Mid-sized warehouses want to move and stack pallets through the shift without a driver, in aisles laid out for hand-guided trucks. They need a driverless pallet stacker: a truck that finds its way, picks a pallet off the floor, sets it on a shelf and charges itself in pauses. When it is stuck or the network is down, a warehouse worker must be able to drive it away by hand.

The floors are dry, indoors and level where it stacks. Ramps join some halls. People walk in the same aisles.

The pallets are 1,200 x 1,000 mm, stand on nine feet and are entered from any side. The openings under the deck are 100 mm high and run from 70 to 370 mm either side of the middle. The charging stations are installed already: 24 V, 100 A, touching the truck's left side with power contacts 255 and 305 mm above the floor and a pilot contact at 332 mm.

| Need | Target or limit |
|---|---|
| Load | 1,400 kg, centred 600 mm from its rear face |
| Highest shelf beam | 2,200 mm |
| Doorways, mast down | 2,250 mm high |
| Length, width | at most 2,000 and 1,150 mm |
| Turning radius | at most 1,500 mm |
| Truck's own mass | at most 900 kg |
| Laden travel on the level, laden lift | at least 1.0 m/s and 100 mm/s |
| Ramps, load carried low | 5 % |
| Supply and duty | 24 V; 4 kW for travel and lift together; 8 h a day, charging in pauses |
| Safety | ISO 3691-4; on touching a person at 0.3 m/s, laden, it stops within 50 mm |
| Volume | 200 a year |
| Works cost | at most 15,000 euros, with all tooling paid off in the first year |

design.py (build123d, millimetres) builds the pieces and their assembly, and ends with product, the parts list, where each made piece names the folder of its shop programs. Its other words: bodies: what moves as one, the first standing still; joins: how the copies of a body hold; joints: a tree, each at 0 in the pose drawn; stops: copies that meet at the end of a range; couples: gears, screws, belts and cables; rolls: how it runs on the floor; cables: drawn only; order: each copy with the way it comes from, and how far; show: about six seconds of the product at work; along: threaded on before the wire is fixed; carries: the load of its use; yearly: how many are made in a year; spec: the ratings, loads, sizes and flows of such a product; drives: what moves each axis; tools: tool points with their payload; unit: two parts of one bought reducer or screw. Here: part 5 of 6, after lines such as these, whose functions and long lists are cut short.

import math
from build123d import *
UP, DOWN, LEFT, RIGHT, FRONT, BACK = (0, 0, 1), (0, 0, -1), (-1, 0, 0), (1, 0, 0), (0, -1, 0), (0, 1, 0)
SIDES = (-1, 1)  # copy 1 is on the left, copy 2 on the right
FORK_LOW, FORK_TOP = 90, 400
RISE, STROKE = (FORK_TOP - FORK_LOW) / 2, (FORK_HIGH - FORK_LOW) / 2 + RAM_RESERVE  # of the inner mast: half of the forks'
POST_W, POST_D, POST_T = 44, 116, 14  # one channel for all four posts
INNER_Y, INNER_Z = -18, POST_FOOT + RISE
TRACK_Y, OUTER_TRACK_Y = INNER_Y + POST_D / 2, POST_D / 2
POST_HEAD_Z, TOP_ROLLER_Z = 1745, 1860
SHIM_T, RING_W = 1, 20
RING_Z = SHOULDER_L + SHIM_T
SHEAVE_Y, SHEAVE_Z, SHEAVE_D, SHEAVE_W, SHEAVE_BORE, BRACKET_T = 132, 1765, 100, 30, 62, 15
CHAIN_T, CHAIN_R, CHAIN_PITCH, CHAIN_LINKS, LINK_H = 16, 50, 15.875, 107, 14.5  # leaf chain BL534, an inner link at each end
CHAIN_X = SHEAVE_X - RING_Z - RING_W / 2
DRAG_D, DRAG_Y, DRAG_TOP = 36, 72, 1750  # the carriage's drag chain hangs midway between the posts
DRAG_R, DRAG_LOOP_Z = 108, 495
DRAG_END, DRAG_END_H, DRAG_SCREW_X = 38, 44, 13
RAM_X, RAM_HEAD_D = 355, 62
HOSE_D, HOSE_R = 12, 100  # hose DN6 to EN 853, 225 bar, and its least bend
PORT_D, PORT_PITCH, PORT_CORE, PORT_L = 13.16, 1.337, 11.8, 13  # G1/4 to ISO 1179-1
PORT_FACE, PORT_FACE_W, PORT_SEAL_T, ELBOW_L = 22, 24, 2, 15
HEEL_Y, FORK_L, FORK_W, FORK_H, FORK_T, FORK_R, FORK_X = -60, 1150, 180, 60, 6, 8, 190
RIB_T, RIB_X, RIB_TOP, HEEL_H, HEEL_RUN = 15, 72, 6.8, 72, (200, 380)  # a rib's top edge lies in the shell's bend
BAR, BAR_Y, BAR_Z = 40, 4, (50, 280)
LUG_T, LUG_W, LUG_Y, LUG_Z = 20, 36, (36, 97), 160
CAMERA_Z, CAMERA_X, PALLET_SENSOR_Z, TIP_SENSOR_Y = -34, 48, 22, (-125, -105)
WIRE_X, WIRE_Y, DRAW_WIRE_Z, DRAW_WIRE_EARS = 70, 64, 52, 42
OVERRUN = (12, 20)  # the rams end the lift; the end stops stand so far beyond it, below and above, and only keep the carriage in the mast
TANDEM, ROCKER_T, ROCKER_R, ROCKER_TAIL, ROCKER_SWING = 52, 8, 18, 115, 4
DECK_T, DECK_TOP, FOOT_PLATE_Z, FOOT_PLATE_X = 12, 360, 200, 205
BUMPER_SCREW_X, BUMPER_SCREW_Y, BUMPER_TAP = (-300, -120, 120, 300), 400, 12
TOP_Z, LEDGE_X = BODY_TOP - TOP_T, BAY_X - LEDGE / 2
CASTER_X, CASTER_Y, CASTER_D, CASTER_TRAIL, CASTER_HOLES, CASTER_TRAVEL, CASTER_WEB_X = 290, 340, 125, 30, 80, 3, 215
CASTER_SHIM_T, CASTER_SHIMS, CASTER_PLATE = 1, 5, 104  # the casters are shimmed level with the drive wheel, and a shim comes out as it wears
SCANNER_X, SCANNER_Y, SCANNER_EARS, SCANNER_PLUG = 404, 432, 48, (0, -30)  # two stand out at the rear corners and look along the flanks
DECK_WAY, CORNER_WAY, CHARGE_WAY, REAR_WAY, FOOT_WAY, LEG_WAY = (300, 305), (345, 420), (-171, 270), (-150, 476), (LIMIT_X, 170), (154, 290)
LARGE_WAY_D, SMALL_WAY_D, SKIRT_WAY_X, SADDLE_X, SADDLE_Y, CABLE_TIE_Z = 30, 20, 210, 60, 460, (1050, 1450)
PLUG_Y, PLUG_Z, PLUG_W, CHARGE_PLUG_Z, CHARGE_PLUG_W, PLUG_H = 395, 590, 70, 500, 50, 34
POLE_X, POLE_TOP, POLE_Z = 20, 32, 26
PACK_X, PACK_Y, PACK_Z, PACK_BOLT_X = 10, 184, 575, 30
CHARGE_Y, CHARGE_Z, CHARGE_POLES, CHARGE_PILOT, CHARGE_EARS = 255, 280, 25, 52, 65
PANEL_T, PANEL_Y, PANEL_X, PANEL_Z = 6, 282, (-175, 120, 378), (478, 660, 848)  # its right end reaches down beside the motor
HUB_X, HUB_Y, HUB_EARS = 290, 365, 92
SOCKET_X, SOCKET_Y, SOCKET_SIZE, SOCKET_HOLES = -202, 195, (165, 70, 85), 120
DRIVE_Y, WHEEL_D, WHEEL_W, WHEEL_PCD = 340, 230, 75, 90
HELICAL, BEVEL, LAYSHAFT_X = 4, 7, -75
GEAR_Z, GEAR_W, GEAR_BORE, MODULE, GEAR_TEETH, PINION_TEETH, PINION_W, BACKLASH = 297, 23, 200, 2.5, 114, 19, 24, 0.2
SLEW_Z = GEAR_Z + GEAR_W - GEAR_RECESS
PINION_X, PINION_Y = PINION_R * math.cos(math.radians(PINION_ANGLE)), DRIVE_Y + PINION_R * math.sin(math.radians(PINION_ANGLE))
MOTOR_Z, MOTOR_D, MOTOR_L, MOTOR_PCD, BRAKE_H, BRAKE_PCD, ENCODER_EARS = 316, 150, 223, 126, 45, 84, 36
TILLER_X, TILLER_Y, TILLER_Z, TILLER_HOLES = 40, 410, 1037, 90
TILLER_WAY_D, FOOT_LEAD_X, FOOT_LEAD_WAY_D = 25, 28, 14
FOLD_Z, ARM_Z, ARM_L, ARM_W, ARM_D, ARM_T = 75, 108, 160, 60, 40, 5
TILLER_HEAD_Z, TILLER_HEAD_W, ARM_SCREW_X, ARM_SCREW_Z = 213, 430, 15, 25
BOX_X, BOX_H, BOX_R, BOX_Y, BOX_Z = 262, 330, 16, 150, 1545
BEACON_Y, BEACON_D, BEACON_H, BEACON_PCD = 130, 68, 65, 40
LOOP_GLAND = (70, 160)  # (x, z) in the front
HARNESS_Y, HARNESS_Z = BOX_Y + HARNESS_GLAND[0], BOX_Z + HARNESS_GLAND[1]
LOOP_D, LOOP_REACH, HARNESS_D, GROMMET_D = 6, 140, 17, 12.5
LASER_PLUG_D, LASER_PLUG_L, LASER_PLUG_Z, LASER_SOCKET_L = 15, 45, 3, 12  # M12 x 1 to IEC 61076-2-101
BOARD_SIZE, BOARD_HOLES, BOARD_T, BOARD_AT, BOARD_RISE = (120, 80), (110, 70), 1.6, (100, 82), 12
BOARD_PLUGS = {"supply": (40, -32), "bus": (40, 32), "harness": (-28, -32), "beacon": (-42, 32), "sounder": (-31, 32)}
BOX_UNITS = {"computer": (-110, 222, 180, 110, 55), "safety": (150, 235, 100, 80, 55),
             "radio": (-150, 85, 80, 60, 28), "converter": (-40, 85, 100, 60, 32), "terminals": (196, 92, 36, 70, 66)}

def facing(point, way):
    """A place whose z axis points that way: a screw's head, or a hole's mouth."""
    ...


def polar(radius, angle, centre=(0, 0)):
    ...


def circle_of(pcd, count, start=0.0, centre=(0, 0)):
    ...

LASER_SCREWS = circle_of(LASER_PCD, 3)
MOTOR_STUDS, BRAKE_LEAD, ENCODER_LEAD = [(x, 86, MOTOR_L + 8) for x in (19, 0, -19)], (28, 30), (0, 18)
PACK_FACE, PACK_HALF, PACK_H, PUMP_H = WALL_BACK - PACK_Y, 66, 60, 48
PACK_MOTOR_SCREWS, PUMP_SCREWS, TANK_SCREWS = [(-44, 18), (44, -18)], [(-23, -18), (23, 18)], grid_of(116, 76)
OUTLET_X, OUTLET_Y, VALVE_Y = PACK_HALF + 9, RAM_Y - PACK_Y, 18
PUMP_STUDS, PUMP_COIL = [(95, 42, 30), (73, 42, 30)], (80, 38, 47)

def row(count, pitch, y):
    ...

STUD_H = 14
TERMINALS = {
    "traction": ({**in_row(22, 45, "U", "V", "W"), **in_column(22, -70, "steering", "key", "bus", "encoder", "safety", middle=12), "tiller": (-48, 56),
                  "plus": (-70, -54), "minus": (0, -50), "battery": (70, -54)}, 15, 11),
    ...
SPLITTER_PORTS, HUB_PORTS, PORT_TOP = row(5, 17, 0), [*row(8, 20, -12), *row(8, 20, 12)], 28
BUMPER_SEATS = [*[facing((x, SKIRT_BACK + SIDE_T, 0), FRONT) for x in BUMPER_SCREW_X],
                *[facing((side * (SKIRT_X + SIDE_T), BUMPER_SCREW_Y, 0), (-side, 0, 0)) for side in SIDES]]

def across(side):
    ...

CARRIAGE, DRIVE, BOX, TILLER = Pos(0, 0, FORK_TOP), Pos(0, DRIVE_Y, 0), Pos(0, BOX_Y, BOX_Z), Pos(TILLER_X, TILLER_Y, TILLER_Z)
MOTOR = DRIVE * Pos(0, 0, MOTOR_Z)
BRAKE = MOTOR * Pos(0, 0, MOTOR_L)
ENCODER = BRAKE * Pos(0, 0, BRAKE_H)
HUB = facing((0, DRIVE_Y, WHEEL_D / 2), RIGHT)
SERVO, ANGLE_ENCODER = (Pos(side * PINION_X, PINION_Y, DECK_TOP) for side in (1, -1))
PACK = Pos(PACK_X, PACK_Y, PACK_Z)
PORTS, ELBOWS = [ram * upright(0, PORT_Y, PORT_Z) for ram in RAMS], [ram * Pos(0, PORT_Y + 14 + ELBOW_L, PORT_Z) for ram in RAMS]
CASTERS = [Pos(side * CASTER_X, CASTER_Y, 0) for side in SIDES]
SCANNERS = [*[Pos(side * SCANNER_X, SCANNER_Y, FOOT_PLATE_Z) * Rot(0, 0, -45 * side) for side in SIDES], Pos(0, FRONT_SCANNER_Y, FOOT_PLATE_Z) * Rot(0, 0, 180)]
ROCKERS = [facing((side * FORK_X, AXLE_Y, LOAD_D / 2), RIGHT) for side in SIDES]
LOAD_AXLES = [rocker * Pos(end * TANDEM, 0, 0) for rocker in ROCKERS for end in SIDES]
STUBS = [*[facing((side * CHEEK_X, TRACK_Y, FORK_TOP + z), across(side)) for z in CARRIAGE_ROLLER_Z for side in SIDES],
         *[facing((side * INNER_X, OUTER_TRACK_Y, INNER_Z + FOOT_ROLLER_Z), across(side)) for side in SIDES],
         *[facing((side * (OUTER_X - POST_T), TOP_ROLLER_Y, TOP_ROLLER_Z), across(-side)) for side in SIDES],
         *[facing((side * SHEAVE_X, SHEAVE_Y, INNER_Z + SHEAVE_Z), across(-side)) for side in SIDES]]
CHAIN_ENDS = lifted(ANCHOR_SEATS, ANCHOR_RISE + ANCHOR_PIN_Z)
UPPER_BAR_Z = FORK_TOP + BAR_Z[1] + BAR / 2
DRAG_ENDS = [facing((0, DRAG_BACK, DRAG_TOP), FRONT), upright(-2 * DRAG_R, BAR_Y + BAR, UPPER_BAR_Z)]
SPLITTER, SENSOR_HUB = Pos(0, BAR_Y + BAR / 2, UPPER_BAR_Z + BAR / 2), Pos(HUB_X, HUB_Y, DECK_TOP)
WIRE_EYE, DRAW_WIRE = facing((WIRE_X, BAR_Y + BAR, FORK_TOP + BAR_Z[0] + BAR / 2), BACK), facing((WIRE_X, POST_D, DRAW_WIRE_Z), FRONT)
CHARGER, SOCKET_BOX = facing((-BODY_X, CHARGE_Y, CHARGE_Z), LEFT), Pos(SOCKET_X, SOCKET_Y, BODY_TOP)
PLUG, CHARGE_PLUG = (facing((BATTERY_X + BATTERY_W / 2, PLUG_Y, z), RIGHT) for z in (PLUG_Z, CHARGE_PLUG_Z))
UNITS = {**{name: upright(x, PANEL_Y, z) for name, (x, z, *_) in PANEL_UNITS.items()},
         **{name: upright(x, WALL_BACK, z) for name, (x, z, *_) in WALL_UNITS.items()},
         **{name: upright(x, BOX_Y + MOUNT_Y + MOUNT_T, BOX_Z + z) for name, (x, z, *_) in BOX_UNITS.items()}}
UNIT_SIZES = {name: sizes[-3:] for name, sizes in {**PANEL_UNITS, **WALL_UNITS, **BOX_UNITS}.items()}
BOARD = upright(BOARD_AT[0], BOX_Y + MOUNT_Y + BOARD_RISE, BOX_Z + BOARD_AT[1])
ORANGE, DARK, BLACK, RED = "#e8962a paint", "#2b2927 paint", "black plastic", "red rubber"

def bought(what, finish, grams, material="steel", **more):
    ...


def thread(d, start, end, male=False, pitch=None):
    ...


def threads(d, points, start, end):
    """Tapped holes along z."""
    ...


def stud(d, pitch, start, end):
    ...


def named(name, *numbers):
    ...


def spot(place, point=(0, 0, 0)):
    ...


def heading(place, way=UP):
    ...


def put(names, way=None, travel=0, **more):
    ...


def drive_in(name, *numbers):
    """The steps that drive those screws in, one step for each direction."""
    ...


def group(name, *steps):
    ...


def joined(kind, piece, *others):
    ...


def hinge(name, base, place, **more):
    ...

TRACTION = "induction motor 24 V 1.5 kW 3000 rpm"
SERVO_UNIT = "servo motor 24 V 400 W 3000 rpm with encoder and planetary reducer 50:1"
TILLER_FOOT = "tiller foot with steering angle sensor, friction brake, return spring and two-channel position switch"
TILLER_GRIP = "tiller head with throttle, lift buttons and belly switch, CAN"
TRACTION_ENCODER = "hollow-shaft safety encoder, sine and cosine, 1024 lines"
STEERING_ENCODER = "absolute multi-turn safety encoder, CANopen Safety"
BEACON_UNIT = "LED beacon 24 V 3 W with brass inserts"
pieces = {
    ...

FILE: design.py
    "Traction motor stator": bought(TRACTION, "black paint", 12000, threads=threads(5, circle_of(BRAKE_PCD, 3, 90), MOTOR_L, MOTOR_L - 15)),
    "Traction motor rotor": bought(TRACTION, "steel", 6000),
    "Traction brake": bought("spring-applied brake 24 V 16 N m", "zinc steel", 2100, threads=threads(4, circle_of(2 * ENCODER_EARS, 2), BRAKE_H, BRAKE_H - 12)),
    "Brake disc": bought("spring-applied brake 24 V 16 N m", "steel", 200),
    "Traction encoder": bought(TRACTION_ENCODER, BLACK, 180, "aluminium"),
    "Traction encoder hub": bought(TRACTION_ENCODER, "steel", 50),
    "Steering servo": bought(SERVO_UNIT, "black paint", 3600, "aluminium"),
    "Steering servo shaft": bought(SERVO_UNIT, "steel", 300, threads=threads(8, [(0, 0)], GEAR_Z - DECK_TOP + 0.5, GEAR_Z - DECK_TOP + 20)),
    "Steering encoder": bought(STEERING_ENCODER, "aluminium", 420, "aluminium"),
    "Steering encoder shaft": bought(STEERING_ENCODER, "steel", 90,
                                     threads=threads(5, [(0, 0)], GEAR_Z - DECK_TOP + 0.5, GEAR_Z - DECK_TOP + 20)),

    "Valve block": bought("power pack manifold with check valve, flow regulator and relief valve 160 bar", "aluminium", 2200, "aluminium",
                          threads=[*[thread(10, (side * PACK_BOLT_X, PACK_FACE, 0), (side * PACK_BOLT_X, PACK_FACE + 22, 0)) for side in SIDES],
                                   thread(20, (PACK_HALF, VALVE_Y, 0), (44, VALVE_Y, 0), pitch=1.5), *threads(6, PUMP_SCREWS, -PACK_H / 2, 16 - PACK_H / 2)]),
    "Lowering valve": bought("proportional lowering valve 24 V 1.2 A, normally closed, cartridge M20 x 1.5", BLACK, 450,
                             threads=[thread(20, (PACK_HALF, VALVE_Y, 0), (48, VALVE_Y, 0), True, 1.5)]),
    "Gear pump": bought("gear pump 3.2 cm3, 8.7 L/min, with suction strainer", "aluminium", 1100, "aluminium"),
    "Oil tank": bought("oil tank 5 L with brass inserts and a drain cock, filled with ISO 32 oil", "white plastic", 5000, "HDPE",
                       threads=threads(6, TANK_SCREWS, -PACK_H / 2, -PACK_H / 2 - 13)),
    "Pump motor": bought("DC pump motor 24 V 2.5 kW 2900 rpm with its contactor, which has a mirror contact", "black paint", 10500,
                         threads=threads(6, PACK_MOTOR_SCREWS, 0, 18)),
    "Burst valve": bought("hose burst valve G1/4", "zinc steel", 50, threads=[*stud(PORT_D, PORT_PITCH, 0, -12), *stud(PORT_D, PORT_PITCH, 14, 24)]),
    "Hose elbow": bought("swivel hose elbow G1/4", "zinc steel", 55, threads=[thread(PORT_D, (0, -ELBOW_L, 0), (0, 11 - ELBOW_L, 0), pitch=PORT_PITCH)]),

    "Battery": bought("LiFePO4 battery 24 V 180 Ah, 400 A peak, in a steel case on plastic runners, with management, cell protection, thermistors "
                      "and a fused, switched charging port", "dark grey paint", 62000),
    "Battery plug": bought("keyed battery plug 350 A for 70 mm2, with CAN pins", "red plastic", 320, "PC"),
    "Charging plug": bought("keyed charging plug 160 A for 4 x 16 mm2", "grey plastic", 150, "PC"),
    "Traction controller": bought("AC traction controller 24 V 250 A with key input, precharge and two-channel safe torque off, CANopen", "black paint", 1900,
                                  "aluminium"),
    "Steering driver": bought("servo driver 24 V 50 A with key input and two-channel safe torque off, CANopen", "aluminium", 650, "aluminium"),
    "Safety module": bought("output and speed module of the safety controller, 24 V 4 W: four two-channel relay outputs 3 A, two torque-off outputs, "
                            "four two-channel inputs",
                            "#e2c21c plastic", 350, "PC V0"),
    "Main contactor": bought("main contactor 24 V 400 A with a mirror contact", BLACK, 850, "PBT-GF30 V0"),
    "Charging contactor": bought("charging contactor 24 V 150 A with a mirror contact", BLACK, 480, "PBT-GF30 V0"),
    "Main fuse": bought("fuse 355 A in its holder", BLACK, 180, "PBT-GF30 V0"),
    "Branch fuses": bought("fuse block with a busbar and fuses of 200, 160 and 50 A", BLACK, 320, "PBT-GF30 V0"),
    "Logic fuse": bought("fuse 15 A in its holder", BLACK, 40, "PBT-GF30 V0"),
    "Tilt sensor": bought("two-axis safety tilt sensor 24 V 1 W, CANopen Safety", "black paint", 150, "aluminium"),
    "Isolator": bought("battery isolator switch 400 A with shaft extension and sunk, lockable handle", "red plastic", 750, "PBT-GF30 V0"),
    "Sensor hub": bought("junction box, 13 x M12 signal, 3 x M12 power 16 A and a trunk plug", "#e2c21c plastic", 280, "PBT-GF30"),
    "Carriage splitter": bought("junction box, 5 x M12", "#e2c21c plastic", 140, "PBT-GF30"),
    "Safety scanner": bought("safety laser scanner 24 V 6 W, 270 degrees", "#e2c21c plastic", 700, "aluminium"),
    "Navigation laser": bought("navigation lidar 24 V 12 W, 360 degrees", "#a3a39d paint", 1100, "aluminium",
                               threads=[*threads(5, LASER_SCREWS, 0, 14), *stud(12, 1, -LASER_PLUG_Z, -LASER_SOCKET_L)]),
    "Laser plug": bought("moulded-on cable plug M12 x 1, 8 poles", BLACK, 15, "brass",
                         threads=[thread(12, (0, 0, -LASER_PLUG_Z), (0, 0, -LASER_SOCKET_L - 1), pitch=1)]),
    "Pallet camera": bought("time-of-flight camera 24 V 6 W", "black paint", 380, "aluminium", threads=threads(6, row(2, 2 * CAMERA_X, 0), 0, 14)),
    "Pallet sensor": bought("diffuse photoelectric sensor M18 x 1, 24 V", "chrome", 55, threads=stud(18, 1, 0, 40)),
    "Fork tip sensor": bought("photoelectric sensor 24 V", "grey plastic", 50, "PBT-GF30",
                              threads=threads(4, [(0, y) for y in TIP_SENSOR_Y], -FORK_T, -FORK_T - 12)),
    "Limit switch": bought("inductive limit switch M12 x 1, 24 V, range 4 mm", "chrome", 22, threads=stud(12, 1, 0, 24)),
    "Draw-wire encoder": bought("draw-wire safety encoder 3 m, CANopen Safety", "black paint", 480, "aluminium"),
    "Wire eye": bought("eye stud M6", "zinc steel", 14, threads=stud(6, 1, 0, -10)),
    "Drag chain end": bought("drag chain end bracket, size 36", BLACK, 55, "PA6-GF30"),
    "Charging contacts": bought("charging contact pair 24 V 100 A with a pilot contact", "copper", 700, "PA6-GF30 V0"),
    "Charging socket": bought("charging socket box 24 V 100 A, finger-safe, with a pilot contact and brass inserts", "#e8862f plastic", 520, "PC V0",
                              threads=threads(5, row(2, SOCKET_HOLES, 0), 0, 11)),
    "Marker lamp": bought("LED marker lamp 24 V 1 W", "#f6e3b4 plastic", 20, "PC", threads=stud(12, 1.75, 0, -10)),
    "Bumper": bought("foam safety bumper 60 x 80 on its aluminium rail, 45 mm of travel, switches in the first 5", "black rubber", 2200, "aluminium",
                     threads=[thread(6, spot(seat), spot(seat, (0, 0, -BUMPER_TAP))) for seat in BUMPER_SEATS]),
    "Tiller base": bought(TILLER_FOOT, "black paint", 1100),
    "Tiller yoke": bought(TILLER_FOOT, "black paint", 1500),
    "Tiller knuckle": bought(TILLER_FOOT, "black paint", 1200,
                             threads=[thread(6, *[(side * ARM_SCREW_X, end * (ARM_D / 2 - ARM_T - 0.2), ARM_Z + ARM_SCREW_Z) for end in SIDES]) for side in SIDES]),
    "Tiller head": bought(TILLER_GRIP, "#33353d plastic", 1900, "PA6-GF30"),
    "Belly button": bought(TILLER_GRIP, "red plastic", 60, "PA6-GF30"),
    "Navigation computer": bought("fanless navigation computer 24 V 30 W", "aluminium", 1400, "aluminium"),
    "Safety controller": bought("two-channel safety controller 24 V 5 W, CANopen Safety", "#e2c21c plastic", 380, "PC V0"),
    "Radio client": bought("Wi-Fi client 24 V 4 W with two external antennas", "grey plastic", 200, "aluminium"),
    "Logic converter": bought("isolated DC converter 24 V to 24 V 150 W, fused", "aluminium", 400, "aluminium"),
    "Terminal block": bought("plug-in terminal block, 36 poles, 16 A", "grey plastic", 160, "PA6 V0"),
    "Beacon base": bought(BEACON_UNIT, BLACK, 60, "PC", threads=threads(5, circle_of(BEACON_PCD, 3, 90), 0, 12)),
    "Beacon lens": bought(BEACON_UNIT, "#a5121f plastic", 35, "PC"),
    "Beacon cap": bought(BEACON_UNIT, BLACK, 45, "PC"),
    "Antenna": bought("Wi-Fi stub antenna, stud M12", BLACK, 55, "ASA", threads=stud(12, 1.75, 0, -12)),
    "Stop button": bought("emergency stop button 22 mm, two break contacts", "red plastic", 55, "PA6", threads=stud(22, 1.5, 0, -20)),
    "Key switch": bought("key switch 22 mm, 20 A", "chrome", 60, threads=stud(22, 1.5, 0, -20)),
    "Mode switch": bought("key selector 22 mm, automatic and manual, two channels", "chrome", 60, threads=stud(22, 1.5, 0, -20)),
    "Reset button": bought("push button 22 mm, one make contact", "blue plastic", 30, "PA6", threads=stud(22, 1.5, 0, -20)),
    "Sounder": bought("sounder 22 mm 24 V 1 W", BLACK, 25, "PA6", threads=stud(22, 1.5, 0, -20)),
    "Display": bought("touch display 7 inch 24 V 6 W", BLACK, 650, "ABS"),
    "Pallet": bought("nine-footed plastic pallet 1200 x 1000", "#1f3fd0 plastic", 7000, "HDPE", prop=True),
    "Carton": bought("carton 360 x 600 x 250", "#2e2a28 paint", 3000, "card", prop=True),
}

HANDS = ("left", "right")
ROLLER_BASES = ["forks"] * 4 + ["mast"] * 2 + ["frame"] * 2


def on_stubs(*numbers):
    """What stays fixed on those stubs."""
    rings = [f"Mast roller inner ring-{k}" if k < 9 else f"Sheave bearing inner ring-{k - 8}" for k in numbers]
    return [*named("Roller stub", *numbers), *named("Shim", *numbers), *named("Circlip", *numbers), *rings, *[f"Side pad-{k}" for k in numbers if k < 9]]


bodies = {
    "frame": ["Sill-1"],
    "steering": ["Gearbox housing-1", "Outer taper bearing-1", "Inner taper bearing-1", "Wheel shaft seal-1", "Ring gear-1", "Slewing outer ring-1",
                 *named("Ring gear screw")],
    "traction": ["Wheel shaft-1", "Drive wheel-1", *named("Wheel bolt")],
    "layshaft": ["Layshaft-1"],
    "traction rotor": ["Traction motor rotor-1", "Input pinion-1", "Brake disc-1", "Traction encoder hub-1"],
    "steering pinion": ["Steering servo shaft-1", "Steering pinion-1", "Steering pinion washer-1", "Steering pinion screw-1"],
    "sensor pinion": ["Steering encoder shaft-1", "Sensor pinion-1", "Sensor pinion washer-1", "Sensor pinion screw-1"],
    "mast": ["Left inner post-1", "Right inner post-1", "Inner tie-1", "Crossbar-1", *on_stubs(5, 6, 9, 10), *named("End stop screw"), *named("Rod screw"),
             "Lifting point bolt-1", *[copy for name in ("Mast lip", "Sheave bracket", "Piston rod", "Piston", "Piston seal", "Wear band", "Thrust washer",
                                                          "Rod sleeve", "Rod washer") for copy in named(name, 1, 2)]],
    "forks": ["Carriage plate-1", "Lower carriage bar-1", "Upper carriage bar-1", *named("Fork rib", 1, 2, 3, 4), *on_stubs(1, 2, 3, 4), "Pallet camera-1",
              "Pallet sensor-1", "Sensor nut-1", "Carriage splitter-1", "Wire eye-1", "Drag chain end-2", *named("Drag chain screw", 3, 4),
              *named("Tip sensor screw"), *named("Heel gusset", 1, 2, 3, 4), *named("Anchor lock nut", 7, 8), "Pallet-1", "Carton-1",
              *[copy for name in ("Carriage cheek", "Anchor lug", "Fork shell", "Fork nose", "Fork tip sensor", "Camera screw", "Splitter screw")
                for copy in named(name, 1, 2)],
              *[copy for name in ("Chain anchor", "Chain pin", "Chain pin clip", "Chain end", "Anchor nut", "Anchor lock nut", "Split pin")
                for copy in named(name, 3, 4)]],
    **{f"mast roller {k}": [f"Mast roller-{k}"] for k in range(1, 9)},
    **{f"{hand} sheave": [f"Sheave-{k}", f"Sheave bearing outer ring-{k}"] for k, hand in enumerate(HANDS, 1)},
    **{f"{hand} rocker": [*[copy for name in ("Rocker plate", "Rocker bush", "Roller axle") for copy in named(name, 2 * k - 1, 2 * k)],
                          *named("Roller bearing inner ring", *range(4 * k - 3, 4 * k + 1))]
       for k, hand in enumerate(HANDS, 1)},
    **{f"load roller {k}": [f"Load roller-{k}", *named("Roller bearing outer ring", 2 * k - 1, 2 * k)] for k in range(1, 5)},
    **{f"{hand} caster": [f"Caster fork-{k}"] for k, hand in enumerate(HANDS, 1)},
    **{f"{hand} caster wheel": [f"Caster wheel-{k}"] for k, hand in enumerate(HANDS, 1)},
    "tiller swivel": ["Tiller yoke-1"],
    "tiller": ["Tiller knuckle-1", "Tiller arm-1", "Tiller head-1", "Belly button-1", *named("Tiller arm screw"), *named("Tiller head screw")],
}

LIFT = [-RISE, STROKE - RISE]
CARRIAGE_RUN = [LIFT[0] - OVERRUN[0], LIFT[1] + OVERRUN[1]]
joints = [
    hinge("steering", "frame", DRIVE * Pos(0, 0, SLEW_Z + 15), range=[-90, 90]),
    hinge("traction", "steering", HUB),
    hinge("layshaft", "steering", DRIVE * Pos(LAYSHAFT_X, 0, 220)),
    hinge("traction rotor", "frame", MOTOR),
    hinge("steering pinion", "frame", SERVO),
    hinge("sensor pinion", "frame", ANGLE_ENCODER),
    {"name": "mast", "type": "slide", "on": "frame", "moves": "mast", "at": [0, OUTER_TRACK_Y, TOP_ROLLER_Z], "axis": UP, "range": LIFT},
    {"name": "forks", "type": "slide", "on": "mast", "moves": "forks", "at": [0, TRACK_Y, FORK_TOP + LUG_Z], "axis": UP, "range": CARRIAGE_RUN},
    *[hinge(f"mast roller {k}", base, stub * Pos(0, 0, RING_Z + RING_W / 2)) for k, (base, stub) in enumerate(zip(ROLLER_BASES, STUBS), 1)],
    *[hinge(f"{hand} sheave", "mast", stub * Pos(0, 0, RING_Z + RING_W / 2)) for hand, stub in zip(HANDS, STUBS[8:])],
    *[hinge(f"{hand} rocker", "frame", rocker, range=[-ROCKER_SWING, ROCKER_SWING]) for hand, rocker in zip(HANDS, ROCKERS)],
    *[hinge(f"load roller {k + 1}", f"{HANDS[k // 2]} rocker", axle) for k, axle in enumerate(LOAD_AXLES)],
    *[hinge(f"{hand} caster", "frame", caster * Pos(0, 0, 150)) for hand, caster in zip(HANDS, CASTERS)],
    *[hinge(f"{hand} caster wheel", f"{hand} caster", caster * facing((0, CASTER_TRAIL, CASTER_D / 2), RIGHT)) for hand, caster in zip(HANDS, CASTERS)],
    # In the tiller's foot a friction brake holds the swivel; the arm is held down by hand, and a spring raises it again
    hinge("tiller swivel", "frame", TILLER * Pos(0, 0, 15), range=[-90, 90], holds_by=["Tiller base-1", "Tiller yoke-1"]),
    hinge("tiller", "tiller swivel", TILLER * facing((0, 0, FOLD_Z), LEFT), range=[0, 80], holds_by=["Tiller yoke-1", "Tiller knuckle-1"]),
]

# All welds are MAG fillet or butt welds
joins = [
    *joined("weld", "Sill-1", *named("Leg bar", 2, 3)), *joined("weld", "Sill end-1", "Leg bar-1"), *joined("weld", "Sill end-2", "Leg bar-4"),
    *joined("weld", "Front wall-1", *named("Leg bar", 1, 2, 3, 4), "Left side plate-1", "Right side plate-1", *named("Foot plate", 1, 2), *named("Leg plate", 3, 4),
            "Deck-1", "Lower tie-1", "Sill-1", *named("Sill end", 1, 2), *named("Panel pillar", 1, 2, 3, 4)),
    *joined("weld", "Foot plate-1", "Leg bar-1"), *joined("weld", "Foot plate-2", "Leg bar-4"),
    *joined("weld", "Deck-1", *named("Leg bar", 1, 2, 3, 4), *named("Steering stop", 1, 2), *named("Battery rail", 1, 2)),
    *joined("weld", "Top plate-1", *named("Tiller pillar", 1, 2, 3, 4), *named("Hood pillar", 1, 2)),
    *joined("weld", "Box shell-1", "Box front-1", *named("Box strip", 1, 2), "Laser shelf-1"),
    *joined("weld", "Carriage plate-1", *named("Fork rib", 1, 2, 3, 4), *named("Heel gusset", 1, 2, 3, 4), *named("Fork shell", 1, 2), *named("Carriage cheek", 1, 2)),
    *[join for bar in ("Lower carriage bar-1", "Upper carriage bar-1")
      for join in joined("weld", bar, *named("Fork rib", 1, 2, 3, 4), *named("Carriage cheek", 1, 2))],
    *[join for k, hand in enumerate(("Left", "Right"), 1) for join in (
        *[weld for bar in named("Leg bar", 2 * k - 1, 2 * k) for weld in joined("weld", bar, *named("Leg plate", k, k + 2), f"Leg nose-{k}", f"Leg back-{k}")],
        *joined("weld", f"Leg back-{k}", f"Leg plate-{k}", "Deck-1"),
        *joined("weld", f"{hand} side plate-1", f"Foot plate-{k}", "Deck-1", f"Sill end-{k}", f"Ledge-{k}", f"Skirt block-{k}"),
        *joined("weld", f"Caster web-{k}", f"Foot plate-{k}", "Deck-1", f"{hand} side plate-1"),
        *joined("weld", f"Outer post-{k}", "Front wall-1", f"{hand} side plate-1", f"{hand} post head-1", "Lower tie-1", "Top tie-1"),
        *joined("weld", f"{hand} side guard-1", f"Outer post-{k}", "Lower tie-1", "Top tie-1"),
        *joined("press", f"Spring pin-{k}", f"Rocker pin-{k}", f"Leg bar-{3 * k - 2}"),
        *joined("weld", f"Head plate-{k}", "Top tie-1"),
        *joined("weld", f"{hand} inner post-1", f"Mast lip-{k}", "Inner tie-1", "Crossbar-1", f"Sheave bracket-{k}", f"Roller stub-{k + 4}"),
        *joined("weld", f"Sheave bracket-{k}", "Crossbar-1", f"Roller stub-{k + 8}"),
        *joined("weld", f"Carriage cheek-{k}", *named("Roller stub", k, k + 2), f"Anchor lug-{k}"),
        *joined("weld", f"Fork shell-{k}", *named("Fork rib", 2 * k - 1, 2 * k), *named("Heel gusset", 2 * k - 1, 2 * k), f"Fork nose-{k}"),
        *joined("weld", f"Ram barrel-{k}", f"Ram base-{k}", f"Ram head-{k}"),
        *joined("press", f"Sheave-{k}", f"Sheave bearing outer ring-{k}"),
        *[press for plate in named("Rocker plate", 2 * k - 1, 2 * k) for press in joined("press", plate, *named("Roller axle", 2 * k - 1, 2 * k))])],
    *[join for k in range(1, 5) for join in (
        *joined("press", f"Rocker plate-{k}", f"Rocker bush-{k}"),
        *joined("press", f"Load roller-{k}", *named("Roller bearing outer ring", 2 * k - 1, 2 * k)),
        # Self-clinching standoffs: pressed in, they are held by the sheet that flows into their groove
        *joined("press", "Box front-1", f"Plate standoff-{k}"),
        *joined("press", "Mounting plate-1", f"Board standoff-{k}"))],
    *joined("press", "Deck-1", *named("Large cable bush", 1, 2, 3), "Small cable bush-4"), *joined("press", "Top plate-1", "Large cable bush-4"),
    *joined("press", "Foot plate-2", "Small cable bush-1"), *joined("press", "Leg bar-3", "Small cable bush-2"), *joined("press", "Leg bar-4", "Small cable bush-3"),
    *joined("press", "Box shell-1", "Large cable bush-5"),
    *joined("glue", "Deck-1", "Slewing ring bed-1"),
    *[[f"Side pad-{k}", f"Roller stub-{k}", "glue"] for k in range(1, 9)],  # thread lock
    *joined("tie", "Ram barrel-2", *named("Cable tie", 1, 2)),
    # The encoder's hub slides on and is locked by its own clamp ring
    *joined("press", "Traction motor rotor-1", "Traction encoder hub-1"),
    # The plugs are held by their contact springs and pull out by hand
    *joined("press", "Battery-1", "Battery plug-1", "Charging plug-1"),
    *joined("rests", "Pallet-1", *named("Fork shell", 1, 2)),
    *joined("rests", "Carton-1", "Pallet-1"),
]

OUT_OF_BAY, OUT_OF_BOX = [[0, 0, 60], [0, 400, 0]], [[0, 0, -36], [0, 300, 0]]
OUT_OF_HATCH = [[0, 0, 10], [0, 21, 0], [0, 0, 180], [0, 9, 0], [0, 0, 490], [0, 65, 0], [-750, 0, 0]]


def dress_stub(k):
    """Shim, roller or sheave, circlip and side pad onto stub k."""
    way = heading(STUBS[k - 1])
    wheel = [f"Mast roller inner ring-{k}", f"Mast roller-{k}"] if k < 9 else [f"@sheave {k - 8}"]
    return [put(f"Shim-{k}", way, 30), put(wheel, way, 40), put(f"Circlip-{k}", way, 12), *([put(f"Side pad-{k}", way, 16)] if k < 9 else [])]


def hang_anchor(k):
    return [group(f"anchor {k}", put(f"Chain anchor-{k}"), put(f"Chain end-{k}", UP, 20), put(f"Chain pin-{k}", LEFT, 34), put(f"Chain pin clip-{k}", FRONT, 10),
                  put(f"Anchor lock nut-{k}", DOWN, 70)),
            put(f"@anchor {k}", UP, 70), put(f"Anchor nut-{k}", DOWN, 42), put(f"Anchor lock nut-{k + 4}", DOWN, 30), put(f"Split pin-{k}", RIGHT, 20)]


def load_roller(k):
    rings = [[f"Roller bearing inner ring-{n}", f"Roller bearing outer ring-{n}"] for n in (2 * k - 1, 2 * k)]
    return group(f"load roller {k}", put(f"Load roller-{k}"), put(rings[0], LEFT, 20), put(f"Roller axle-{k}", RIGHT, 85), put(rings[1], RIGHT, 30))


def rocker(k):
    a, b = 2 * k - 1, 2 * k
    return [load_roller(a), load_roller(b),
            group(f"rocker {k}", put(f"Rocker plate-{a}"), put(f"Rocker bush-{a}", LEFT, 12), put(f"@load roller {a}", RIGHT, 15),
                  put(f"@load roller {b}", RIGHT, 15), put(f"Rocker plate-{b}", RIGHT, 15), put(f"Rocker bush-{b}", RIGHT, 12)),
            put(f"@rocker {k}", path=[[0, -12, 0], [0, 0, 100]]), put(f"Rocker pin-{k}", across(SIDES[k - 1]), 125), put(f"Spring pin-{k}", UP, 60)]


def ram(k):
    return [group(f"piston {k}", put(f"Piston-{k}"), put(f"Wear band-{k}", UP, 72), put(f"Piston seal-{k}", DOWN, 20), put(f"Piston rod-{k}", UP, 32)),
            group(f"gland {k}", put(f"Ram gland-{k}"), put(f"Gland O-ring-{k}", DOWN, 20), put(f"Guide band-{k}", DOWN, 32), put(f"Guide band-{k + 2}", UP, 26),
                  put(f"Rod wiper-{k}", UP, 15)),
            group(f"ram {k}", put(f"Ram base-{k}"), put(f"Ram barrel-{k}", UP, 20), put(f"Ram head-{k}", UP, 20), put(f"@piston {k}", UP, 1200),
                  put(f"@gland {k}", UP, 400)),
            put(f"@ram {k}", UP, 1400), put(f"Thrust washer-{k}", UP, 10), put(f"Rod sleeve-{k}", UP, 10),
            *[put(f"{name}-{k}", path=[[-30 * SIDES[k - 1], 0, 0], *OUT_OF_BAY]) for name in ("Port seal", "Burst valve", "Hose elbow")], put(f"Breather-{k}", BACK, 30)]


order = [
    put("Sill-1"), put(named("Leg bar", 1, 2, 3, 4), UP, 40), put(named("Leg plate", 1, 2), UP, 80), put(named("Leg nose", 1, 2), FRONT, 40),
    put(named("Leg plate", 3, 4), UP, 30), put(named("Sill end", 1, 2), BACK, 80),
    put("Front wall-1", UP, 350), put(named("Panel pillar", 1, 2, 3, 4), BACK, 20), put(named("Outer post", 1, 2), FRONT, 30),
    put("Lower tie-1", UP, 30), put(["Left side guard-1", "Right side guard-1"], BACK, 30),
    put(named("Leg back", 1, 2), BACK, 20), put(named("Foot plate", 1, 2), BACK, 100), put(named("Caster web", 1, 2), UP, 20),
    group("deck", put("Deck-1"), put(named("Steering stop", 1, 2), DOWN, 20), put(named("Battery rail", 1, 2), UP, 20)), put("@deck", BACK, 100),
    put("Left side plate-1", LEFT, 30), put("Right side plate-1", RIGHT, 30), put(named("Ledge", 1, 2), UP, 40),
    put("Skirt block-1", LEFT, 30), put("Skirt block-2", RIGHT, 30),
    put(["Left post head-1", "Right post head-1"], UP, 20), put("Top tie-1", BACK, 30), put(named("Head plate", 1, 2), BACK, 30),

    put([*named("Large cable bush", 1, 2, 3), *named("Small cable bush", 1, 4)], UP, 18),
    put("Small cable bush-2", LEFT, 18), put("Small cable bush-3", RIGHT, 18),
    *rocker(1), *rocker(2),
    *[put(named("Caster shim", 2 * k - 1, 2 * k), DOWN, 200) for k in range(CASTER_SHIMS, 0, -1)],
    *[put([f"Caster mount-{k}", f"Caster fork-{k}", f"Caster wheel-{k}"], DOWN, 200) for k in (1, 2)], *drive_in("Caster screw"),
    put(named("Limit switch", 1, 2), FRONT, 200), put(named("Limit switch nut", 1, 2), FRONT, 20), put("Limit switch nut-3", BACK, 25),
    put(named("Safety scanner", 1, 2), DOWN, 60), *drive_in("Scanner screw", 1, 2, 3, 4),
    group("front scanner", put("Scanner bracket-1"), put("Safety scanner-3", DOWN, 15), *drive_in("Scanner screw", 5, 6), put(named("Lock nut", 7, 8), UP, 12)),
    put("@front scanner", FRONT, 90), *drive_in("Scanner bracket screw"),
    put("Draw-wire encoder-1", FRONT, 30), *drive_in("Draw-wire screw"),
    group("drive unit", put(["Gearbox housing-1", "Wheel shaft-1", "Layshaft-1", "Input pinion-1", "Outer taper bearing-1", "Inner taper bearing-1",
                             "Wheel shaft seal-1"]),
          put("Drive wheel-1", RIGHT, 100), *drive_in("Wheel bolt"), put("Ring gear-1", UP, 30), put(["Slewing outer ring-1", "Slewing inner ring-1"], UP, 30),
          *drive_in("Ring gear screw"), put("Slewing ring bed-1", UP, 10)),
    put("@drive unit", DOWN, 350, turn={"at": spot(DRIVE), "axis": UP, "angle": 90}), put("Motor carrier-1", UP, 620), *drive_in("Slewing ring screw"),
    group("skirt", put("Skirt-1"), put("Bumper-1", BACK, 170), *drive_in("Bumper screw")),
    put(named("Skirt washer", 1, 2), LEFT, 10), put(named("Skirt washer", 3, 4), RIGHT, 10), put("@skirt", BACK, 220), *drive_in("Skirt screw"),
    put("Charging contactor-1", BACK, 390), *drive_in("Charging contactor screw"),
    put(["Traction motor stator-1", "Traction motor rotor-1"], UP, 620), *drive_in("Motor screw"),
    put(["Traction brake-1", "Brake disc-1"], UP, 360), *drive_in("Brake screw"), put(["Traction encoder-1", "Traction encoder hub-1"], UP, 320),
    *drive_in("Encoder screw"),
    group("servo", put(["Steering servo-1", "Steering servo shaft-1"]), put("Steering pinion-1", DOWN, 30), put("Steering pinion washer-1", DOWN, 10),
          *drive_in("Steering pinion screw")),
    put("@servo", UP, 620), *drive_in("Servo screw"),
    group("angle encoder", put(["Steering encoder-1", "Steering encoder shaft-1"]), put("Sensor pinion-1", DOWN, 30), put("Sensor pinion washer-1", DOWN, 10),
          *drive_in("Sensor pinion screw")),
    put("@angle encoder", UP, 620), *drive_in("Angle encoder screw"),
    put("Sensor hub-1", path=OUT_OF_BAY), put(named("Splitter screw", 3, 4), path=OUT_OF_BAY),
    put(named("Cable saddle", 1, 2), UP, 30), *drive_in("Saddle screw"),

    *ram(1), *ram(2), *drive_in("Ram clamp screw"),
    *[group(f"cheek {k}", put(f"Carriage cheek-{k}"), put(named("Roller stub", k, k + 2), across(SIDES[k - 1]), 20), put(f"Anchor lug-{k}", BACK, 40))
      for k in (1, 2)],
    *[group(f"fork {k}", put(f"Fork shell-{k}"), put(named("Fork rib", 2 * k - 1, 2 * k), DOWN, 70), put(f"Fork nose-{k}", FRONT, 20)) for k in (1, 2)],
    group("carriage", put("Carriage plate-1"), put("@fork 1", DOWN, 400), put("@fork 2", DOWN, 400), put(["Lower carriage bar-1", "Upper carriage bar-1"], BACK, 60),
          put(named("Heel gusset", 1, 2, 3, 4), UP, 20), put("@cheek 1", LEFT, 40), put("@cheek 2", RIGHT, 40), *hang_anchor(3), *hang_anchor(4),
          *[step for k in (1, 2, 3, 4) for step in dress_stub(k)],
          put(named("Fork tip sensor", 1, 2), DOWN, 60), *drive_in("Tip sensor screw"), put("Pallet camera-1", BACK, 110), *drive_in("Camera screw"),
          put("Pallet sensor-1", BACK, 110), put("Sensor nut-1", BACK, 110), put("Carriage splitter-1", UP, 90), put(["Wire eye-1", "Drag chain end-2"], BACK, 60),
          *drive_in("Splitter screw", 1, 2), *drive_in("Drag chain screw", 3, 4)),
    *[group(f"sheave {k}", put(f"Sheave-{k}"), put([f"Sheave bearing inner ring-{k}", f"Sheave bearing outer ring-{k}"], across(-SIDES[k - 1]), 30))
      for k in (1, 2)],
    group("mast", put("Crossbar-1"), put("Left inner post-1", LEFT, 60), put("Right inner post-1", RIGHT, 60), put("Inner tie-1", BACK, 20),
          *[step for k, side in enumerate(SIDES, 1) for step in (put(f"Mast lip-{k}", across(side), 40), put(f"Roller stub-{k + 4}", across(side), 30),
                                                                 put(f"Sheave bracket-{k}", BACK, 110), put(f"Roller stub-{k + 8}", across(-side), 30))],
          *[step for k in (5, 6, 9, 10) for step in dress_stub(k)], *drive_in("End stop screw", 3, 4), put("@carriage", DOWN, 640),
          *drive_in("End stop screw", 1, 2)),

    put("@mast", UP, 1780), put(named("Rod washer", 1, 2), UP, 10), *drive_in("Rod screw"), *drive_in("Lifting point bolt"),
    *[step for k in (1, 2) for step in (group(f"top roller {k}", put(f"Roller stub-{k + 6}"), *dress_stub(k + 6)), put(f"@top roller {k}", UP, 290))],
    *drive_in("Top roller bolt"), put(named("Wear plug", 1, 2), BACK, 27),
    put("Drag chain bracket-1", UP, 30), *drive_in("Drag bracket screw"), put("Drag chain end-1", FRONT, 130), *drive_in("Drag chain screw", 1, 2),
    put(named("Lock nut", 1, 2), BACK, 12),

    put("Guard-1", BACK, 380), put(named("Guard spacer", *range(1, 7)), BACK, 380), put(["Guard strip-1", "Lower guard strip-1"], BACK, 380),
    *drive_in("Guard screw"), *drive_in("Lower guard screw"),
    *hang_anchor(1), *hang_anchor(2),
    put("Charging contacts-1", LEFT, 30), *drive_in("Contact screw"), put("Marker lamp-1", LEFT, 15), put("Marker lamp-2", RIGHT, 15),
    group("panel", put("Electrical panel-1"),
          put(["Traction controller-1", "Steering driver-1", "Safety module-1", "Main contactor-1", "Main fuse-1", "Branch fuses-1", "Logic fuse-1", "Isolator-1",
               "Tilt sensor-1"],
              BACK, 40),
          put(named("Panel unit screw"), BACK, 250)),
    put("@panel", path=[[-20, 0, 0], [0, 0, 410], [0, 200, 0]]), *drive_in("Panel screw"),

    group("top plate", put("Top plate-1"), put([*named("Tiller pillar", 1, 2, 3, 4), *named("Hood pillar", 1, 2)], UP, 20), put("Large cable bush-4", UP, 16),
          put("Charging socket-1", UP, 20), *drive_in("Socket box screw")),
    put("@top plate", path=OUT_OF_BAY), *drive_in("Top plate screw"),
    put("Hood-1", UP, 180), put(named("Hood sleeve", 1, 2), UP, 10), *drive_in("Hood screw"),
    put(["Tiller base-1", "Tiller yoke-1", "Tiller knuckle-1"], UP, 30), *drive_in("Tiller base screw"),
    group("tiller", put("Tiller arm-1"), put(["Tiller head-1", "Belly button-1"], UP, 70), *drive_in("Tiller head screw")), put("@tiller", UP, 55),
    *drive_in("Tiller arm screw"),

    group("mounting plate", put("Mounting plate-1"), put(named("Board standoff", 1, 2, 3, 4), FRONT, 14),
          put(["Driver board-1", "Navigation computer-1", "Safety controller-1", "Radio client-1", "Logic converter-1", "Terminal block-1"], BACK, 20),
          *drive_in("Board screw"), *drive_in("Box unit screw")),
    group("beacon", put("Beacon stand-1"), put(["Beacon base-1", "Beacon lens-1", "Beacon cap-1"], UP, 20), *drive_in("Beacon screw")),
    group("laser", put("Navigation laser-1"), put("Laser plug-1", DOWN, 15)),
    group("control box", put("Box shell-1"), put("Laser shelf-1", DOWN, 30), put("Box front-1", FRONT, 320), put(named("Box strip", 1, 2), BACK, 20),
          put(named("Plate standoff", 1, 2, 3, 4), FRONT, 16), put("Loop gland-1", FRONT, 15), put("Loop gland nut-1", BACK, 15),
          put("@mounting plate", path=[[0, 20, 0], [0, 0, -14], [0, 300, 0]]),
          *drive_in("Mounting plate screw"), put("Harness gland-1", RIGHT, 15), put("Harness gland nut-1", path=[[-24, 0, 0], [0, 280, 0]]),
          put(named("Antenna", 1, 2), UP, 16), put(named("Antenna nut", 1, 2), path=OUT_OF_BOX), put("Grommet-1", UP, 10), put("@beacon", UP, 20),
          *drive_in("Beacon stand screw"), put(named("Beacon stand nut", 1, 2, 3, 4), path=OUT_OF_BOX),
          put("Large cable bush-5", UP, 16), put(named("Laser spacer", 1, 2, 3), UP, 10), put("@laser", UP, 60), put(named("Laser screw"), path=[[0, 0, -30], *OUT_OF_BOX]),
          *[step for k, side in enumerate(SIDES, 1) for step in (put(f"Stop button-{k}", across(side), 40), put(f"Panel nut-{k}", across(-side), 40))]),
    put(named("Packing washer", 1, 2), RIGHT, 10), put(named("Packing washer", 3, 4), LEFT, 10), put("@control box", BACK, 360),
    *[put(named("Box screw", 2 * k - 1, 2 * k), path=[[-45 * side, 0, 0], [0, 260, 0]]) for k, side in enumerate(SIDES, 1)],
    group("box lid", put("Box lid-1"), put(["Display-1", "Key switch-1", "Sounder-1", "Mode switch-1", "Reset button-1"], BACK, 40), *drive_in("Display screw"),
          put(named("Panel nut", 3, 4, 5, 6), FRONT, 40), put(named("Lock nut", 3, 4, 5, 6), FRONT, 14)),
    put("@box lid", BACK, 50), *drive_in("Box lid screw"),
    put(named("Cable tie", 1, 2), in_place="tied"),

    group("power pack", put("Valve block-1"), put("Lowering valve-1", RIGHT, 25), put("Pump motor-1", UP, 20), *drive_in("Pump motor screw"),
          put("Gear pump-1", DOWN, 20), *drive_in("Pump screw"), put("Oil tank-1", DOWN, 300), put(named("Tank screw"), UP, 310)),
    # The power pack goes in and out through the hatch of the finished truck: only its lid, two screws, two hoses and its leads come off
    put("@power pack", path=OUT_OF_HATCH), put(named("Power pack screw"), path=[[0, -30, 0], [0, 0, 300], [0, -200, 0]]),
    put("Pump lid-1", path=[[0, 0, 190], [0, 60, 0], [-750, 0, 0]]), *drive_in("Pump lid screw"),
    # The battery slides in last, level, from a trolley; only the rear cover, two plugs and two screws come off to change it
    put("Battery-1", BACK, 320), put(named("Battery screw"), path=[[0, 0, 25], [0, 70, 0]]),
    put(["Battery plug-1", "Charging plug-1"], path=[[22, 0, 0], [0, 160, 0]]), put("Rear cover-1", BACK, 170), *drive_in("Cover screw"),
    put("Pallet-1", FRONT, 1100), put("Carton-1", UP, 30),
]


def run(body, radius, *corners):
    """A cable's points and directions along straights between corners, which are rounded to radius."""
    points = [Vector(*corner) for corner in corners]
    ways = [(b - a).normalized() for a, b in zip(points, points[1:])]
    stations = [(points[0], ways[0])]
    for point, before, after in zip(points[1:], ways, ways[1:]):
        tangent = radius * math.tan(math.radians(before.get_angle(after)) / 2)
        stations += [(point - before * tangent, before), (point + after * tangent, after)]
    return [[body, list(point), list(way)] for point, way in (*stations, (points[-1], ways[-1]))]


def cable(d, *through, finish="black rubber"):
    return {"d": d, "finish": finish, "through": list(through)}


def laid(d, *corners, body="frame", finish="black rubber"):
    """A cable that stays on one body, bent to four diameters; the fine-stranded power leads to three."""
    return cable(d, *run(body, (4 if d < 9 else 3) * d, *corners), finish=finish)


def moved(point, **to):
    """That point with some of x, y and z changed."""
    return [to.get(axis, value) for axis, value in zip("xyz", point)]


def plug(unit, name):
    return spot(UNITS[unit], (*TERMINALS[unit][0][name], UNIT_SIZES[unit][2] + STUD_H))


def lug(unit, name, way):
    """Where a cable leaves a stud that way, along the panel."""
    return list(Vector(plug(unit, name)) + Vector(way) * TERMINALS[unit][1] / 2 + (0, -4, 0))


def out_of(unit, name, y):
    """A plug, and the corner at y behind it."""
    return plug(unit, name), moved(plug(unit, name), y=y)


def hop(d, start, end, y):
    """From one plug back to y, across, and forward or on to the other."""
    return laid(d, start, moved(start, y=y), moved(end, y=y), end)


def board_plug(name):
    return spot(BOARD, (*BOARD_PLUGS[name], BOARD_T + 6))


def hub_port(port, z=None):
    """A socket of the hub, or the point at height z over it."""
    end = spot(SENSOR_HUB, (*HUB_PORTS[port], PORT_TOP))
    return moved(end, z=z or end[2])


def to_hub(port, z, *corners, d=4):
    """A lead that turns at height z, crosses to that socket of the hub, and comes down on it."""
    return laid(d, *corners, moved(corners[-1], z=z), hub_port(port, z), hub_port(port))


def to_splitter(port, *corners, d=4):
    """A lead that rises behind the carriage plate and arches over to the splitter."""
    end, arch = spot(SPLITTER, (*SPLITTER_PORTS[port], PORT_TOP)), UPPER_BAR_Z + 70
    return laid(d, *corners, (end[0], -16, UPPER_BAR_Z), (end[0], -16, arch), moved(end, z=arch), end, body="forks")


def to_motor(terminal, y, end):
    """A lead from the safety module that crosses at y and comes down on the brake or the encoder."""
    return laid(4, *out_of("module", terminal, y), moved(end, y=y, z=end[2] + 70), moved(end, z=end[2] + 30), end)


def over_panel(terminal, y, *corners):
    """A lead that rises in front of the panel, crosses its top edge, and runs along at y to the safety module."""
    end, z = plug("module", terminal), PANEL_Z[2] + 10
    return laid(4, *corners, moved(corners[-1], z=z), moved(corners[-1], y=y, z=z), moved(end, y=y, z=z), moved(end, y=y), end)


def lift_chain(side):
    x, z, head = side * CHAIN_X, INNER_Z + SHEAVE_Z, (0, 0, 2 * CHAIN_PITCH + LINK_H / 2)
    fixed, hung = CHAIN_ENDS[SIDES.index(side)::2]
    over = [["mast", [x, *polar(CHAIN_R, angle, (SHEAVE_Y, z))], [0, *polar(1, angle + 90)]] for angle in range(0, 181, 45)]
    return cable(CHAIN_T, ["frame", spot(fixed, head), UP], *over, ["forks", spot(hung, head), DOWN], finish="blackened steel")


def charging_pole(k):
    """One of four on the charging plug, counted from below."""
    return spot(CHARGE_PLUG, (-CHARGE_PLUG_W / 2 - 4, row(4, 11, 0)[k][0], 15))


def charging_lead(k, *corners):
    end = charging_pole(k)
    return laid(CHARGE_D, *corners, moved(corners[-1], z=end[2]), end, finish=RED if k % 2 else "black rubber")


def drag_loop():
    """It travels with the inner mast."""
    loop = [(polar(DRAG_R, -angle, (-DRAG_R, DRAG_LOOP_Z)), polar(1, -angle - 90)) for angle in range(0, 181, 45)]
    return [["mast", [x, DRAG_Y, z], [dx, 0, dz]] for (x, z), (dx, dz) in loop]


DRAG_MOUTHS = [spot(end, (0, -DRAG_END_H / 2, DRAG_END / 2)) for end in DRAG_ENDS]
MAIN_D, TRACTION_D, PUMP_D, CHARGE_D, STEERING_D = 16, 14, 12, 9, 7  # welding cable of 70, 50, 35, 16 and 10 mm2
MINUS_POLE, PLUS_POLE = (spot(PLUG, (side * POLE_X, POLE_TOP, POLE_Z)) for side in SIDES)
PUMP_PLUS, PUMP_MINUS, PUMP_COIL_PLUG = (spot(PACK, (x, y, z + PACK_H / 2)) for x, y, z in (*PUMP_STUDS, PUMP_COIL))
OUTLETS = [spot(PACK, (side * OUTLET_X, OUTLET_Y, 0)) for side in SIDES]
NIPPLES = [spot(elbow, (0, 0, 24)) for elbow in ELBOWS]
SCANNER_PLUGS = [spot(scanner, (*SCANNER_PLUG, 8)) for scanner in SCANNERS]
LOOP_X, LOOP_Z = LOOP_GLAND[0], BOX_Z + LOOP_GLAND[1]
RIB_WAY_X = FORK_X - RIB_X - RIB_T / 2 - 2  # between a fork's inner rib and its flank
REAR_Y = SADDLE_Y + 22  # leads that cross the truck lie on the deck, under the saddles

# Rails
#   24 V power: battery, 400 A peak, by plug, main fuse 355 A, isolator and main contactor to the branch fuses; 70 mm2. All three drives at once ask 355 A
#     traction 200 A fuse, 50 mm2; pump 160 A fuse, 35 mm2; steering 50 A fuse, 10 mm2. The returns meet on the traction controller's minus stud;
#     the logic's return joins the steering's on its driver
#   24 V key: from the isolator through the logic fuse, 15 A, hub and harness to the key switch. From it to the logic converter, 6 A, which feeds all in the box
#     and all sensors; and back by harness and hub, 5 A, to the key inputs of both drives, which start and precharge on it, and to the safety module and its coils.
#     With the key off nothing draws current
#   5 V and 3.3 V: regulators on the driver board, 0.1 A.  Charging: 24 V 100 A from the contacts or the socket by the charging plug; 16 mm2.
#     The contacts' plus lead passes the charging contactor, which closes only while a station signals on their pilot and the socket is empty;
#     at all other times the strips are dead
# Loads
#   traction motor, 180 A peak: traction controller, three phase leads.  Its encoder: safety module, which passes the signal on to the traction controller
#   steering servo, 45 A peak, and its own encoder: steering driver, a cable of 4 x 4 mm2 and a signal lead.  Pump motor, 130 A: its own contactor
#   brake, 1.2 A, and the coils and mirror contacts of main, pump and charging contactor: relay outputs of the safety module, a lead each
#   lowering valve, 1.2 A, and both marker lamps: driver board, by harness and hub.  Beacon and sounder: driver board, a lead each
#   limit switches: driver board, by hub and harness.  Battery management: traction controller, CANopen, by the battery plug
#   tiller head: traction controller.  Angle sensor and position switch in the tiller's foot: safety module, which passes the angle on by the traction controller
#   pilots of the charging contacts and the socket: safety module, a lead each; while the contactor is closed or the socket holds a plug, neither drive has torque
#   three scanners, bumper, steering encoder, draw-wire encoder, tilt sensor and safety module: safety controller, by hub and harness.
#     Stop buttons, mode switch and reset button: safety controller, a lead each
#   tip sensors, pallet sensor and camera: computer, by splitter, drag chain and loop.  Laser, display and radio: computer, a lead each
# Stop: no drive feeds a coil; the traction controller only asks the safety module for brake and pump. A stop button, the bumper or a scanner opens the module's
#   relays on two channels: all contactors drop, the brake closes, and both drives lose torque by their own inputs. The safety controller's contacts shut the
#   lowering valve. A mirror contact that shows a welded contactor bars the restart. There is no fan.
# Mode: the keyed mode switch chooses on two channels. In automatic the tiller is dead, and folding it stops the truck. In manual the computer's commands are
#   barred and the scanners' fields are off; the truck moves at 0.3 m/s at most, and only while the position switch shows the tiller held down in its working
#   arc. Bumper, stop buttons and belly button work in both. After a stop button, the bumper or a change of mode, nothing moves until reset is pressed.
# Speed: the safety controller reads speed, steering angle and fork height, and switches the scanners' fields by them. It holds the truck to 0.3 m/s with the
#   forks over 500, and forks first with them under 300, where they hide the front scanner. It holds cornering to 0.1 g.
#   Off the level it bars lift over 500, and travel with the forks over 500, in both modes; lowering stays free.
#   Without a driver the computer doesn't travel forks first with a load under 300. The safety controller can't bar that yet: it has no load sensor.
#   Laden, the truck stops from 0.3 m/s in 39: 15 in the 50 ms until the brake bites, and 24 at 1.9 m/s2. The bumper has 40 left once it has switched.
cables = [
    *[lift_chain(side) for side in SIDES],
    cable(DRAG_D, ["frame", DRAG_MOUTHS[0], DOWN], *drag_loop(), ["forks", DRAG_MOUTHS[1], UP], finish=BLACK),
    cable(1, ["frame", spot(DRAW_WIRE, (0, 34, POST_D - WIRE_Y)), UP], ["forks", spot(WIRE_EYE, (0, 5, WIRE_Y - BAR_Y - BAR)), UP], finish="steel"),
    *[cable(HOSE_D, *run("frame", HOSE_R, outlet, moved(nipple, z=PACK_Z), nipple)) for outlet, nipple in zip(OUTLETS, NIPPLES)],

    laid(MAIN_D, PLUS_POLE, moved(PLUS_POLE, z=plug("fuse", "in")[2]), plug("fuse", "in"), finish=RED),
    laid(MAIN_D, *out_of("fuse", "out", 410), (-40, 488, 765), (110, 488, 765), *reversed(out_of("isolator", "in", 430)), finish=RED),
    laid(MAIN_D, *out_of("isolator", "out", 446), *reversed(out_of("contactor", "in", 446)), finish=RED),
    laid(MAIN_D, lug("contactor", "out", DOWN), moved(lug("branches", "in", RIGHT), x=plug("contactor", "out")[0]), lug("branches", "in", RIGHT), finish=RED),
    laid(MAIN_D, MINUS_POLE, moved(MINUS_POLE, z=675), moved(lug("traction", "minus", LEFT), x=-50, z=680), lug("traction", "minus", LEFT)),
    laid(TRACTION_D, lug("branches", "traction", LEFT), lug("traction", "plus", RIGHT), finish=RED),
    laid(PUMP_D, *out_of("branches", "pump", 398), moved(PUMP_PLUS, y=398), PUMP_PLUS, finish=RED),
    laid(PUMP_D, lug("traction", "minus", DOWN), moved(lug("traction", "minus", DOWN), z=PUMP_MINUS[2] + 10), moved(PUMP_MINUS, y=330), PUMP_MINUS),
    laid(STEERING_D, lug("branches", "steering", DOWN), lug("steering", "plus", UP), finish=RED),
    laid(STEERING_D, lug("traction", "minus", RIGHT), (24, 347, 697), (50, 347, 675), moved(lug("steering", "minus", UP), z=675), lug("steering", "minus", UP)),
    charging_lead(0, spot(CHARGER, (0, -CHARGE_POLES, -14)), (CHARGE_WAY[0], CHARGE_WAY[1] + 6, CHARGE_Z + CHARGE_POLES)),
    laid(CHARGE_D, spot(CHARGER, (0, CHARGE_POLES, -14)), *[(CHARGE_WAY[0], CHARGE_WAY[1] - 6, z) for z in (CHARGE_Z - CHARGE_POLES, 400)],
         *reversed(out_of("charging", "in", 250)), finish=RED),
    laid(CHARGE_D, *out_of("charging", "out", 260), moved(charging_pole(1), y=325), charging_pole(1), finish=RED),
    *[charging_lead(k, (CHARGE_WAY[0], SOCKET_Y + 6 * side, TOP_Z - 3)) for k, side in enumerate(SIDES, 2)],
    over_panel("charging", 371, *out_of("charging", "coil", 235), (-125, 250, 600)),
    over_panel("socket", 377, (CHARGE_WAY[0] + 9, SOCKET_Y, TOP_Z - 3), (CHARGE_WAY[0] + 9, SOCKET_Y, 826), (CHARGE_WAY[0] + 9, 250, 826)),
    over_panel("pilot", 383, spot(CHARGER, (0, -CHARGE_PILOT, -14)), (CHARGE_WAY[0] - 9, CHARGE_WAY[1], CHARGE_Z + CHARGE_PILOT)),

    *[laid(10, *out_of("traction", phase, DRIVE_Y + top[1]), spot(MOTOR, top), finish="orange rubber") for phase, top in zip("UVW", MOTOR_STUDS)],
    to_motor("brake", 402, spot(BRAKE, (*BRAKE_LEAD, BRAKE_H + 8))),
    to_motor("speed", 392, spot(ENCODER, (*ENCODER_LEAD, 40))),
    laid(11, *out_of("steering", "motor", PINION_Y), spot(SERVO, (45, 0, 192))),
    laid(5, *out_of("steering", "encoder", 385), (190, PINION_Y - 5, 615), spot(SERVO, (0, 0, 262)), spot(SERVO, (0, 0, 236))),
    hop(4, plug("module", "traction"), plug("traction", "safety"), 371),
    hop(4, plug("module", "encoder"), plug("traction", "encoder"), 371),
    hop(4, plug("module", "steering"), plug("steering", "safety"), 380),
    hop(4, plug("traction", "steering"), plug("steering", "bus"), 371),
    laid(4, *out_of("module", "contactor", 371), (185, 371, 830), (320, 371, 830), *reversed(out_of("contactor", "coil", 371))),
    laid(4, *out_of("module", "pump", 369), moved(PUMP_COIL_PLUG, y=362), PUMP_COIL_PLUG),
    laid(4, spot(PLUG, (0, 0, 46)), spot(PLUG, (0, 0, 76)), (-110, PLUG_Y, 660), *reversed(out_of("traction", "battery", 395))),
    cable(6, ["tiller", spot(TILLER, (0, 0, ARM_Z + ARM_L)), DOWN], ["tiller", spot(TILLER, (0, 0, ARM_Z)), DOWN], ["tiller swivel", spot(TILLER, (0, 0, 40)), DOWN],
          *run("frame", 24, spot(TILLER, (0, 0, -20)), moved(plug("traction", "tiller"), x=TILLER_X, y=TILLER_Y), *reversed(out_of("traction", "tiller", 371)))),
    laid(5, spot(TILLER, (FOOT_LEAD_X, 0, -12)), spot(TILLER, (FOOT_LEAD_X, 0, -60)), spot(TILLER, (8, 0, -130)), spot(TILLER, (8, 0, -200)),
         *reversed(out_of("module", "tiller", TILLER_Y))),

    laid(HARNESS_D, (BOX_UNITS["terminals"][0] + 18, HARNESS_Y, HARNESS_Z), (RAM_X, HARNESS_Y, HARNESS_Z), (RAM_X, HARNESS_Y, DECK_TOP + 13),
         (RAM_X, HUB_Y - 28, DECK_TOP + 13)),
    *[laid(5, *out_of(*terminal, y), (x, y, 700), (x + 12, y, 620), hub_port(port, 500), hub_port(port))
      for port, terminal, x, y in ((2, ("traction", "key"), 245, 414), (3, ("traction", "bus"), 260, 422), (4, ("module", "hub"), 275, 376))],
    laid(5, lug("isolator", "out", RIGHT), *reversed(out_of("logic fuse", "in", 348)), finish=RED),
    laid(5, *out_of("logic fuse", "out", 370), hub_port(5, 640), hub_port(5), finish=RED),
    laid(5, *out_of("steering", "minus", 376), (225, 376, 600), hub_port(10, 500), hub_port(10)),
    to_hub(0, 440, spot(PACK, (108, 47, 0)), (268, PACK_Y + 47, PACK_Z)),
    to_hub(1, 420, spot(DRAW_WIRE), (WIRE_X, LEG_WAY[0], DRAW_WIRE_Z), (WIRE_X, LEG_WAY[0] - 3, LEG_WAY[1]), (DECK_WAY[0] - 6, LEG_WAY[0] - 3, LEG_WAY[1]),
           (DECK_WAY[0] - 6, DECK_WAY[1] - 3, LEG_WAY[1])),
